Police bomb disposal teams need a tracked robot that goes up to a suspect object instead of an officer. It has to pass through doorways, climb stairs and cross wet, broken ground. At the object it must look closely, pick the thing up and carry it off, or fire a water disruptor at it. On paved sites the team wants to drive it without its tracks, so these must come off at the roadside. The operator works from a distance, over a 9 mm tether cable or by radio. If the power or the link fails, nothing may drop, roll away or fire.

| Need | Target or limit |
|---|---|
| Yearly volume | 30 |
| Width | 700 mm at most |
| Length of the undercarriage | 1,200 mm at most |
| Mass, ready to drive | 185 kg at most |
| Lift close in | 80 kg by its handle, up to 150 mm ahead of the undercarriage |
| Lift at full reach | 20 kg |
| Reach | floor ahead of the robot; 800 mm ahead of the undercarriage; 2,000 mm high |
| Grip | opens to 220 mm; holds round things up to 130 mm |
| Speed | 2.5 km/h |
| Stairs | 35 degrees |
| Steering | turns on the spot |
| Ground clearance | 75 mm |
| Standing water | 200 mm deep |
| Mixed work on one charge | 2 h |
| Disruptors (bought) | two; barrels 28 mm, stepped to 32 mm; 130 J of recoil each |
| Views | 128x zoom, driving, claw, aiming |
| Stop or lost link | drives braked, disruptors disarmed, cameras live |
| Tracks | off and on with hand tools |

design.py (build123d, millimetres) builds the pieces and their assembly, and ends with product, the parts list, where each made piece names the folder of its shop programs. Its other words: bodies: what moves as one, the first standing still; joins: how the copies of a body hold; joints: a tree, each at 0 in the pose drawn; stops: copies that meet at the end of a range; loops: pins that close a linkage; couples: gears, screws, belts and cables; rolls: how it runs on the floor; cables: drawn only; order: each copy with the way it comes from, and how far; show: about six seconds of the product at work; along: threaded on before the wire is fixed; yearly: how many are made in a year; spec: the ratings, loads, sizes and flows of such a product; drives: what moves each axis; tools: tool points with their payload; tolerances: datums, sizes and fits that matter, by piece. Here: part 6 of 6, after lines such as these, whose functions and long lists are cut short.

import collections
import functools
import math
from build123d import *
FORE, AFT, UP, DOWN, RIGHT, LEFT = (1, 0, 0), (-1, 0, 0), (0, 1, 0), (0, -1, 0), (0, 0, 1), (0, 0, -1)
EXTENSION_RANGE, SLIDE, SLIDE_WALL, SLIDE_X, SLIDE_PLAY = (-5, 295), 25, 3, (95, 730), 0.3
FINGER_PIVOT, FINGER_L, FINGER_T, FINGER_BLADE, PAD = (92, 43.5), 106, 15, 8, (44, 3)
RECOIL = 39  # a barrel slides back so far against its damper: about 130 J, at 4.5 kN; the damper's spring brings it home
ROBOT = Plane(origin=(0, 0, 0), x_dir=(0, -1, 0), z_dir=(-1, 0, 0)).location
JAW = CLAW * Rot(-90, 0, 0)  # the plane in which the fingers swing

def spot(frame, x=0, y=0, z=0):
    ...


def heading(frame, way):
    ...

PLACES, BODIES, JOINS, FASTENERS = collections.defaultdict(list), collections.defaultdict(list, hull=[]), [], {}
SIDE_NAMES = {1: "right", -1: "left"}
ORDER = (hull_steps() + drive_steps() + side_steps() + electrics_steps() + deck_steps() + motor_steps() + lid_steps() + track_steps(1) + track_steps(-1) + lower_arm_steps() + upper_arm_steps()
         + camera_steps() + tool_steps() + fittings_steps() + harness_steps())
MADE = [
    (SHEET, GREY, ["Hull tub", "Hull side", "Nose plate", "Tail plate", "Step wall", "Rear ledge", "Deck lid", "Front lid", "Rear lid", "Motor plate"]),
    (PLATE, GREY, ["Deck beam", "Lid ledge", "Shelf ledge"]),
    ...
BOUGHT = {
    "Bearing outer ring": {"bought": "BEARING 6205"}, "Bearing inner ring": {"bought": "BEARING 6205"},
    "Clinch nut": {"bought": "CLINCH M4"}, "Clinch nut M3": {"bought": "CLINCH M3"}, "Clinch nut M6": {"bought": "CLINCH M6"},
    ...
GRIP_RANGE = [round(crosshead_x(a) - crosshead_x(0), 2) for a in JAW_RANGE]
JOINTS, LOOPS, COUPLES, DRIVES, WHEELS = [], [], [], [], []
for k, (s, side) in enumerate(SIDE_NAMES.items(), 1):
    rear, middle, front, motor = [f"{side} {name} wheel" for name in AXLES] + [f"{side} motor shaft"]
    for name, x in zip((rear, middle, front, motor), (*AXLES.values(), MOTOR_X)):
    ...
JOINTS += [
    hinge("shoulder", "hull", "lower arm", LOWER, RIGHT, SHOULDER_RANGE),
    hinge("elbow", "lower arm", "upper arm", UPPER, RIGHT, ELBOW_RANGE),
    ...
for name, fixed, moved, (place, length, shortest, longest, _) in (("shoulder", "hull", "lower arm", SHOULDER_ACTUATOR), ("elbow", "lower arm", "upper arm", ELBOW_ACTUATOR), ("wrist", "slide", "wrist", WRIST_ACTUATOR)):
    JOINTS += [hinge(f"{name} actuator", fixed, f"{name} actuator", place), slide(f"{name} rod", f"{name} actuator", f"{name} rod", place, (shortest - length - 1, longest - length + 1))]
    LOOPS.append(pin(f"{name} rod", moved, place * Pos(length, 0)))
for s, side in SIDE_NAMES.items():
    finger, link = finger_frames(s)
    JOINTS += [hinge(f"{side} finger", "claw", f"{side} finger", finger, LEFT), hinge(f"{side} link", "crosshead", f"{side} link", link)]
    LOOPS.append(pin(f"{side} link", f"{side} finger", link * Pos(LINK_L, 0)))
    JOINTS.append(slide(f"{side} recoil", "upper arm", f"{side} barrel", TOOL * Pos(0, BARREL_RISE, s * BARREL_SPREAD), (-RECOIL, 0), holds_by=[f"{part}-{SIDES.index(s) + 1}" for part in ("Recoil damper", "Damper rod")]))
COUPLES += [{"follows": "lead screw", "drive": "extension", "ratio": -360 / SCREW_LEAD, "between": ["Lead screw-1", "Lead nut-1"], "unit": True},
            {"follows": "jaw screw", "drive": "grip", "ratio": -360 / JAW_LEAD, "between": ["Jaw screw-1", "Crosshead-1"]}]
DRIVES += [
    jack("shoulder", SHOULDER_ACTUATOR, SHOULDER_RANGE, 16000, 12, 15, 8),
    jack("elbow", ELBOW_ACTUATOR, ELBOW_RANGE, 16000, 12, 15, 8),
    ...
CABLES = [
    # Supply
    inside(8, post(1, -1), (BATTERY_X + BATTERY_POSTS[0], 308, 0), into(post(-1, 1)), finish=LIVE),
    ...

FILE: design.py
product = {
    "name": "Tracked bomb disposal robot",
    "yearly": 30,
    "pieces": {**{name: {"folder": name.lower().replace(" ", "_"), "material": material, "finish": finish} for material, finish, names in MADE for name in names}, **BOUGHT, **FASTENERS},
    "bodies": dict(BODIES),
    "joins": JOINS,
    "joints": JOINTS,  # the ranges are each joint's own; the controller keeps the claw, the wrist actuator and the camera head off the hull and the arm
    "stops": [{"joint": "extension", "at": EXTENSION_RANGE[0], "between": ["Wrist lug-1", "Nose block-1"]}, {"joint": "extension", "at": EXTENSION_RANGE[1], "between": ["Lead nut-1", "Lead screw-1"]},
              {"joint": "grip", "at": GRIP_RANGE[1], "between": ["Crosshead-1", "Large washer M5-1"]},
              *[{"joint": f"{side} recoil", "at": end, "between": [f"{moving}-{k}", f"{fixed}-{k}"]}
                for k, side in enumerate(SIDE_NAMES.values(), 1) for end, moving, fixed in ((0, "Recoil buffer", "Tool clamp"), (-RECOIL, "Recoil collar", "Recoil damper"))]],
    "loops": LOOPS,
    "couples": COUPLES,
    "drives": DRIVES,
    "rolls": {"along": heading(ROBOT, FORE), "wheels": WHEELS, "driven_by": "right rear wheel"},
    # 80 kg is the rating close in (the tool point up to 700 ahead of the middle axle), hung by a handle behind the fingers' lips; at full reach 25 kg is the limit
    # The fingers open to 250; wet (friction 0.35), their lips hold a round thing against a pull of 120 kg at 73 across, 65 kg at 120 and 39 kg at 150
    "tools": [{"on": "Palm-1", "at": spot(JAW, FINGER_PIVOT[0] + FINGER_L - PAD[0] / 2), "payload_kg": 80}],
    "tolerances": {"together": [["Slide tube", "Wrist head"], ["Hull side", "Shoulder bracket"]]},  # the two pin holes of each pair are reamed through both
    "cables": CABLES,
    "order": ORDER,
    "show": [
        {"move": {"shoulder": 25, "elbow": 10, "pan": 70}, "seconds": 1},
        {"move": {"right rear wheel": 90, "left rear wheel": 90, "pan": 0, "grip": 20}, "seconds": 1.2},
        {"move": {"shoulder": 5, "elbow": 8, "extension": 160, "wrist": -20, "tilt": -15}, "seconds": 1.2},
        {"move": {"grip": -4}, "seconds": 0.6},
        {"move": {"shoulder": 45, "elbow": 15, "extension": 0, "wrist": 0, "tilt": 10}, "seconds": 1.4},
        {"move": {"claw roll": 180, "right rear wheel": 0, "left rear wheel": 0}, "seconds": 1.2},
    ],
    "spec": {"grams": 144000, "volts": 24, "watts": 270, "run_hours": 2, "use": "vehicle, outdoor"},
}
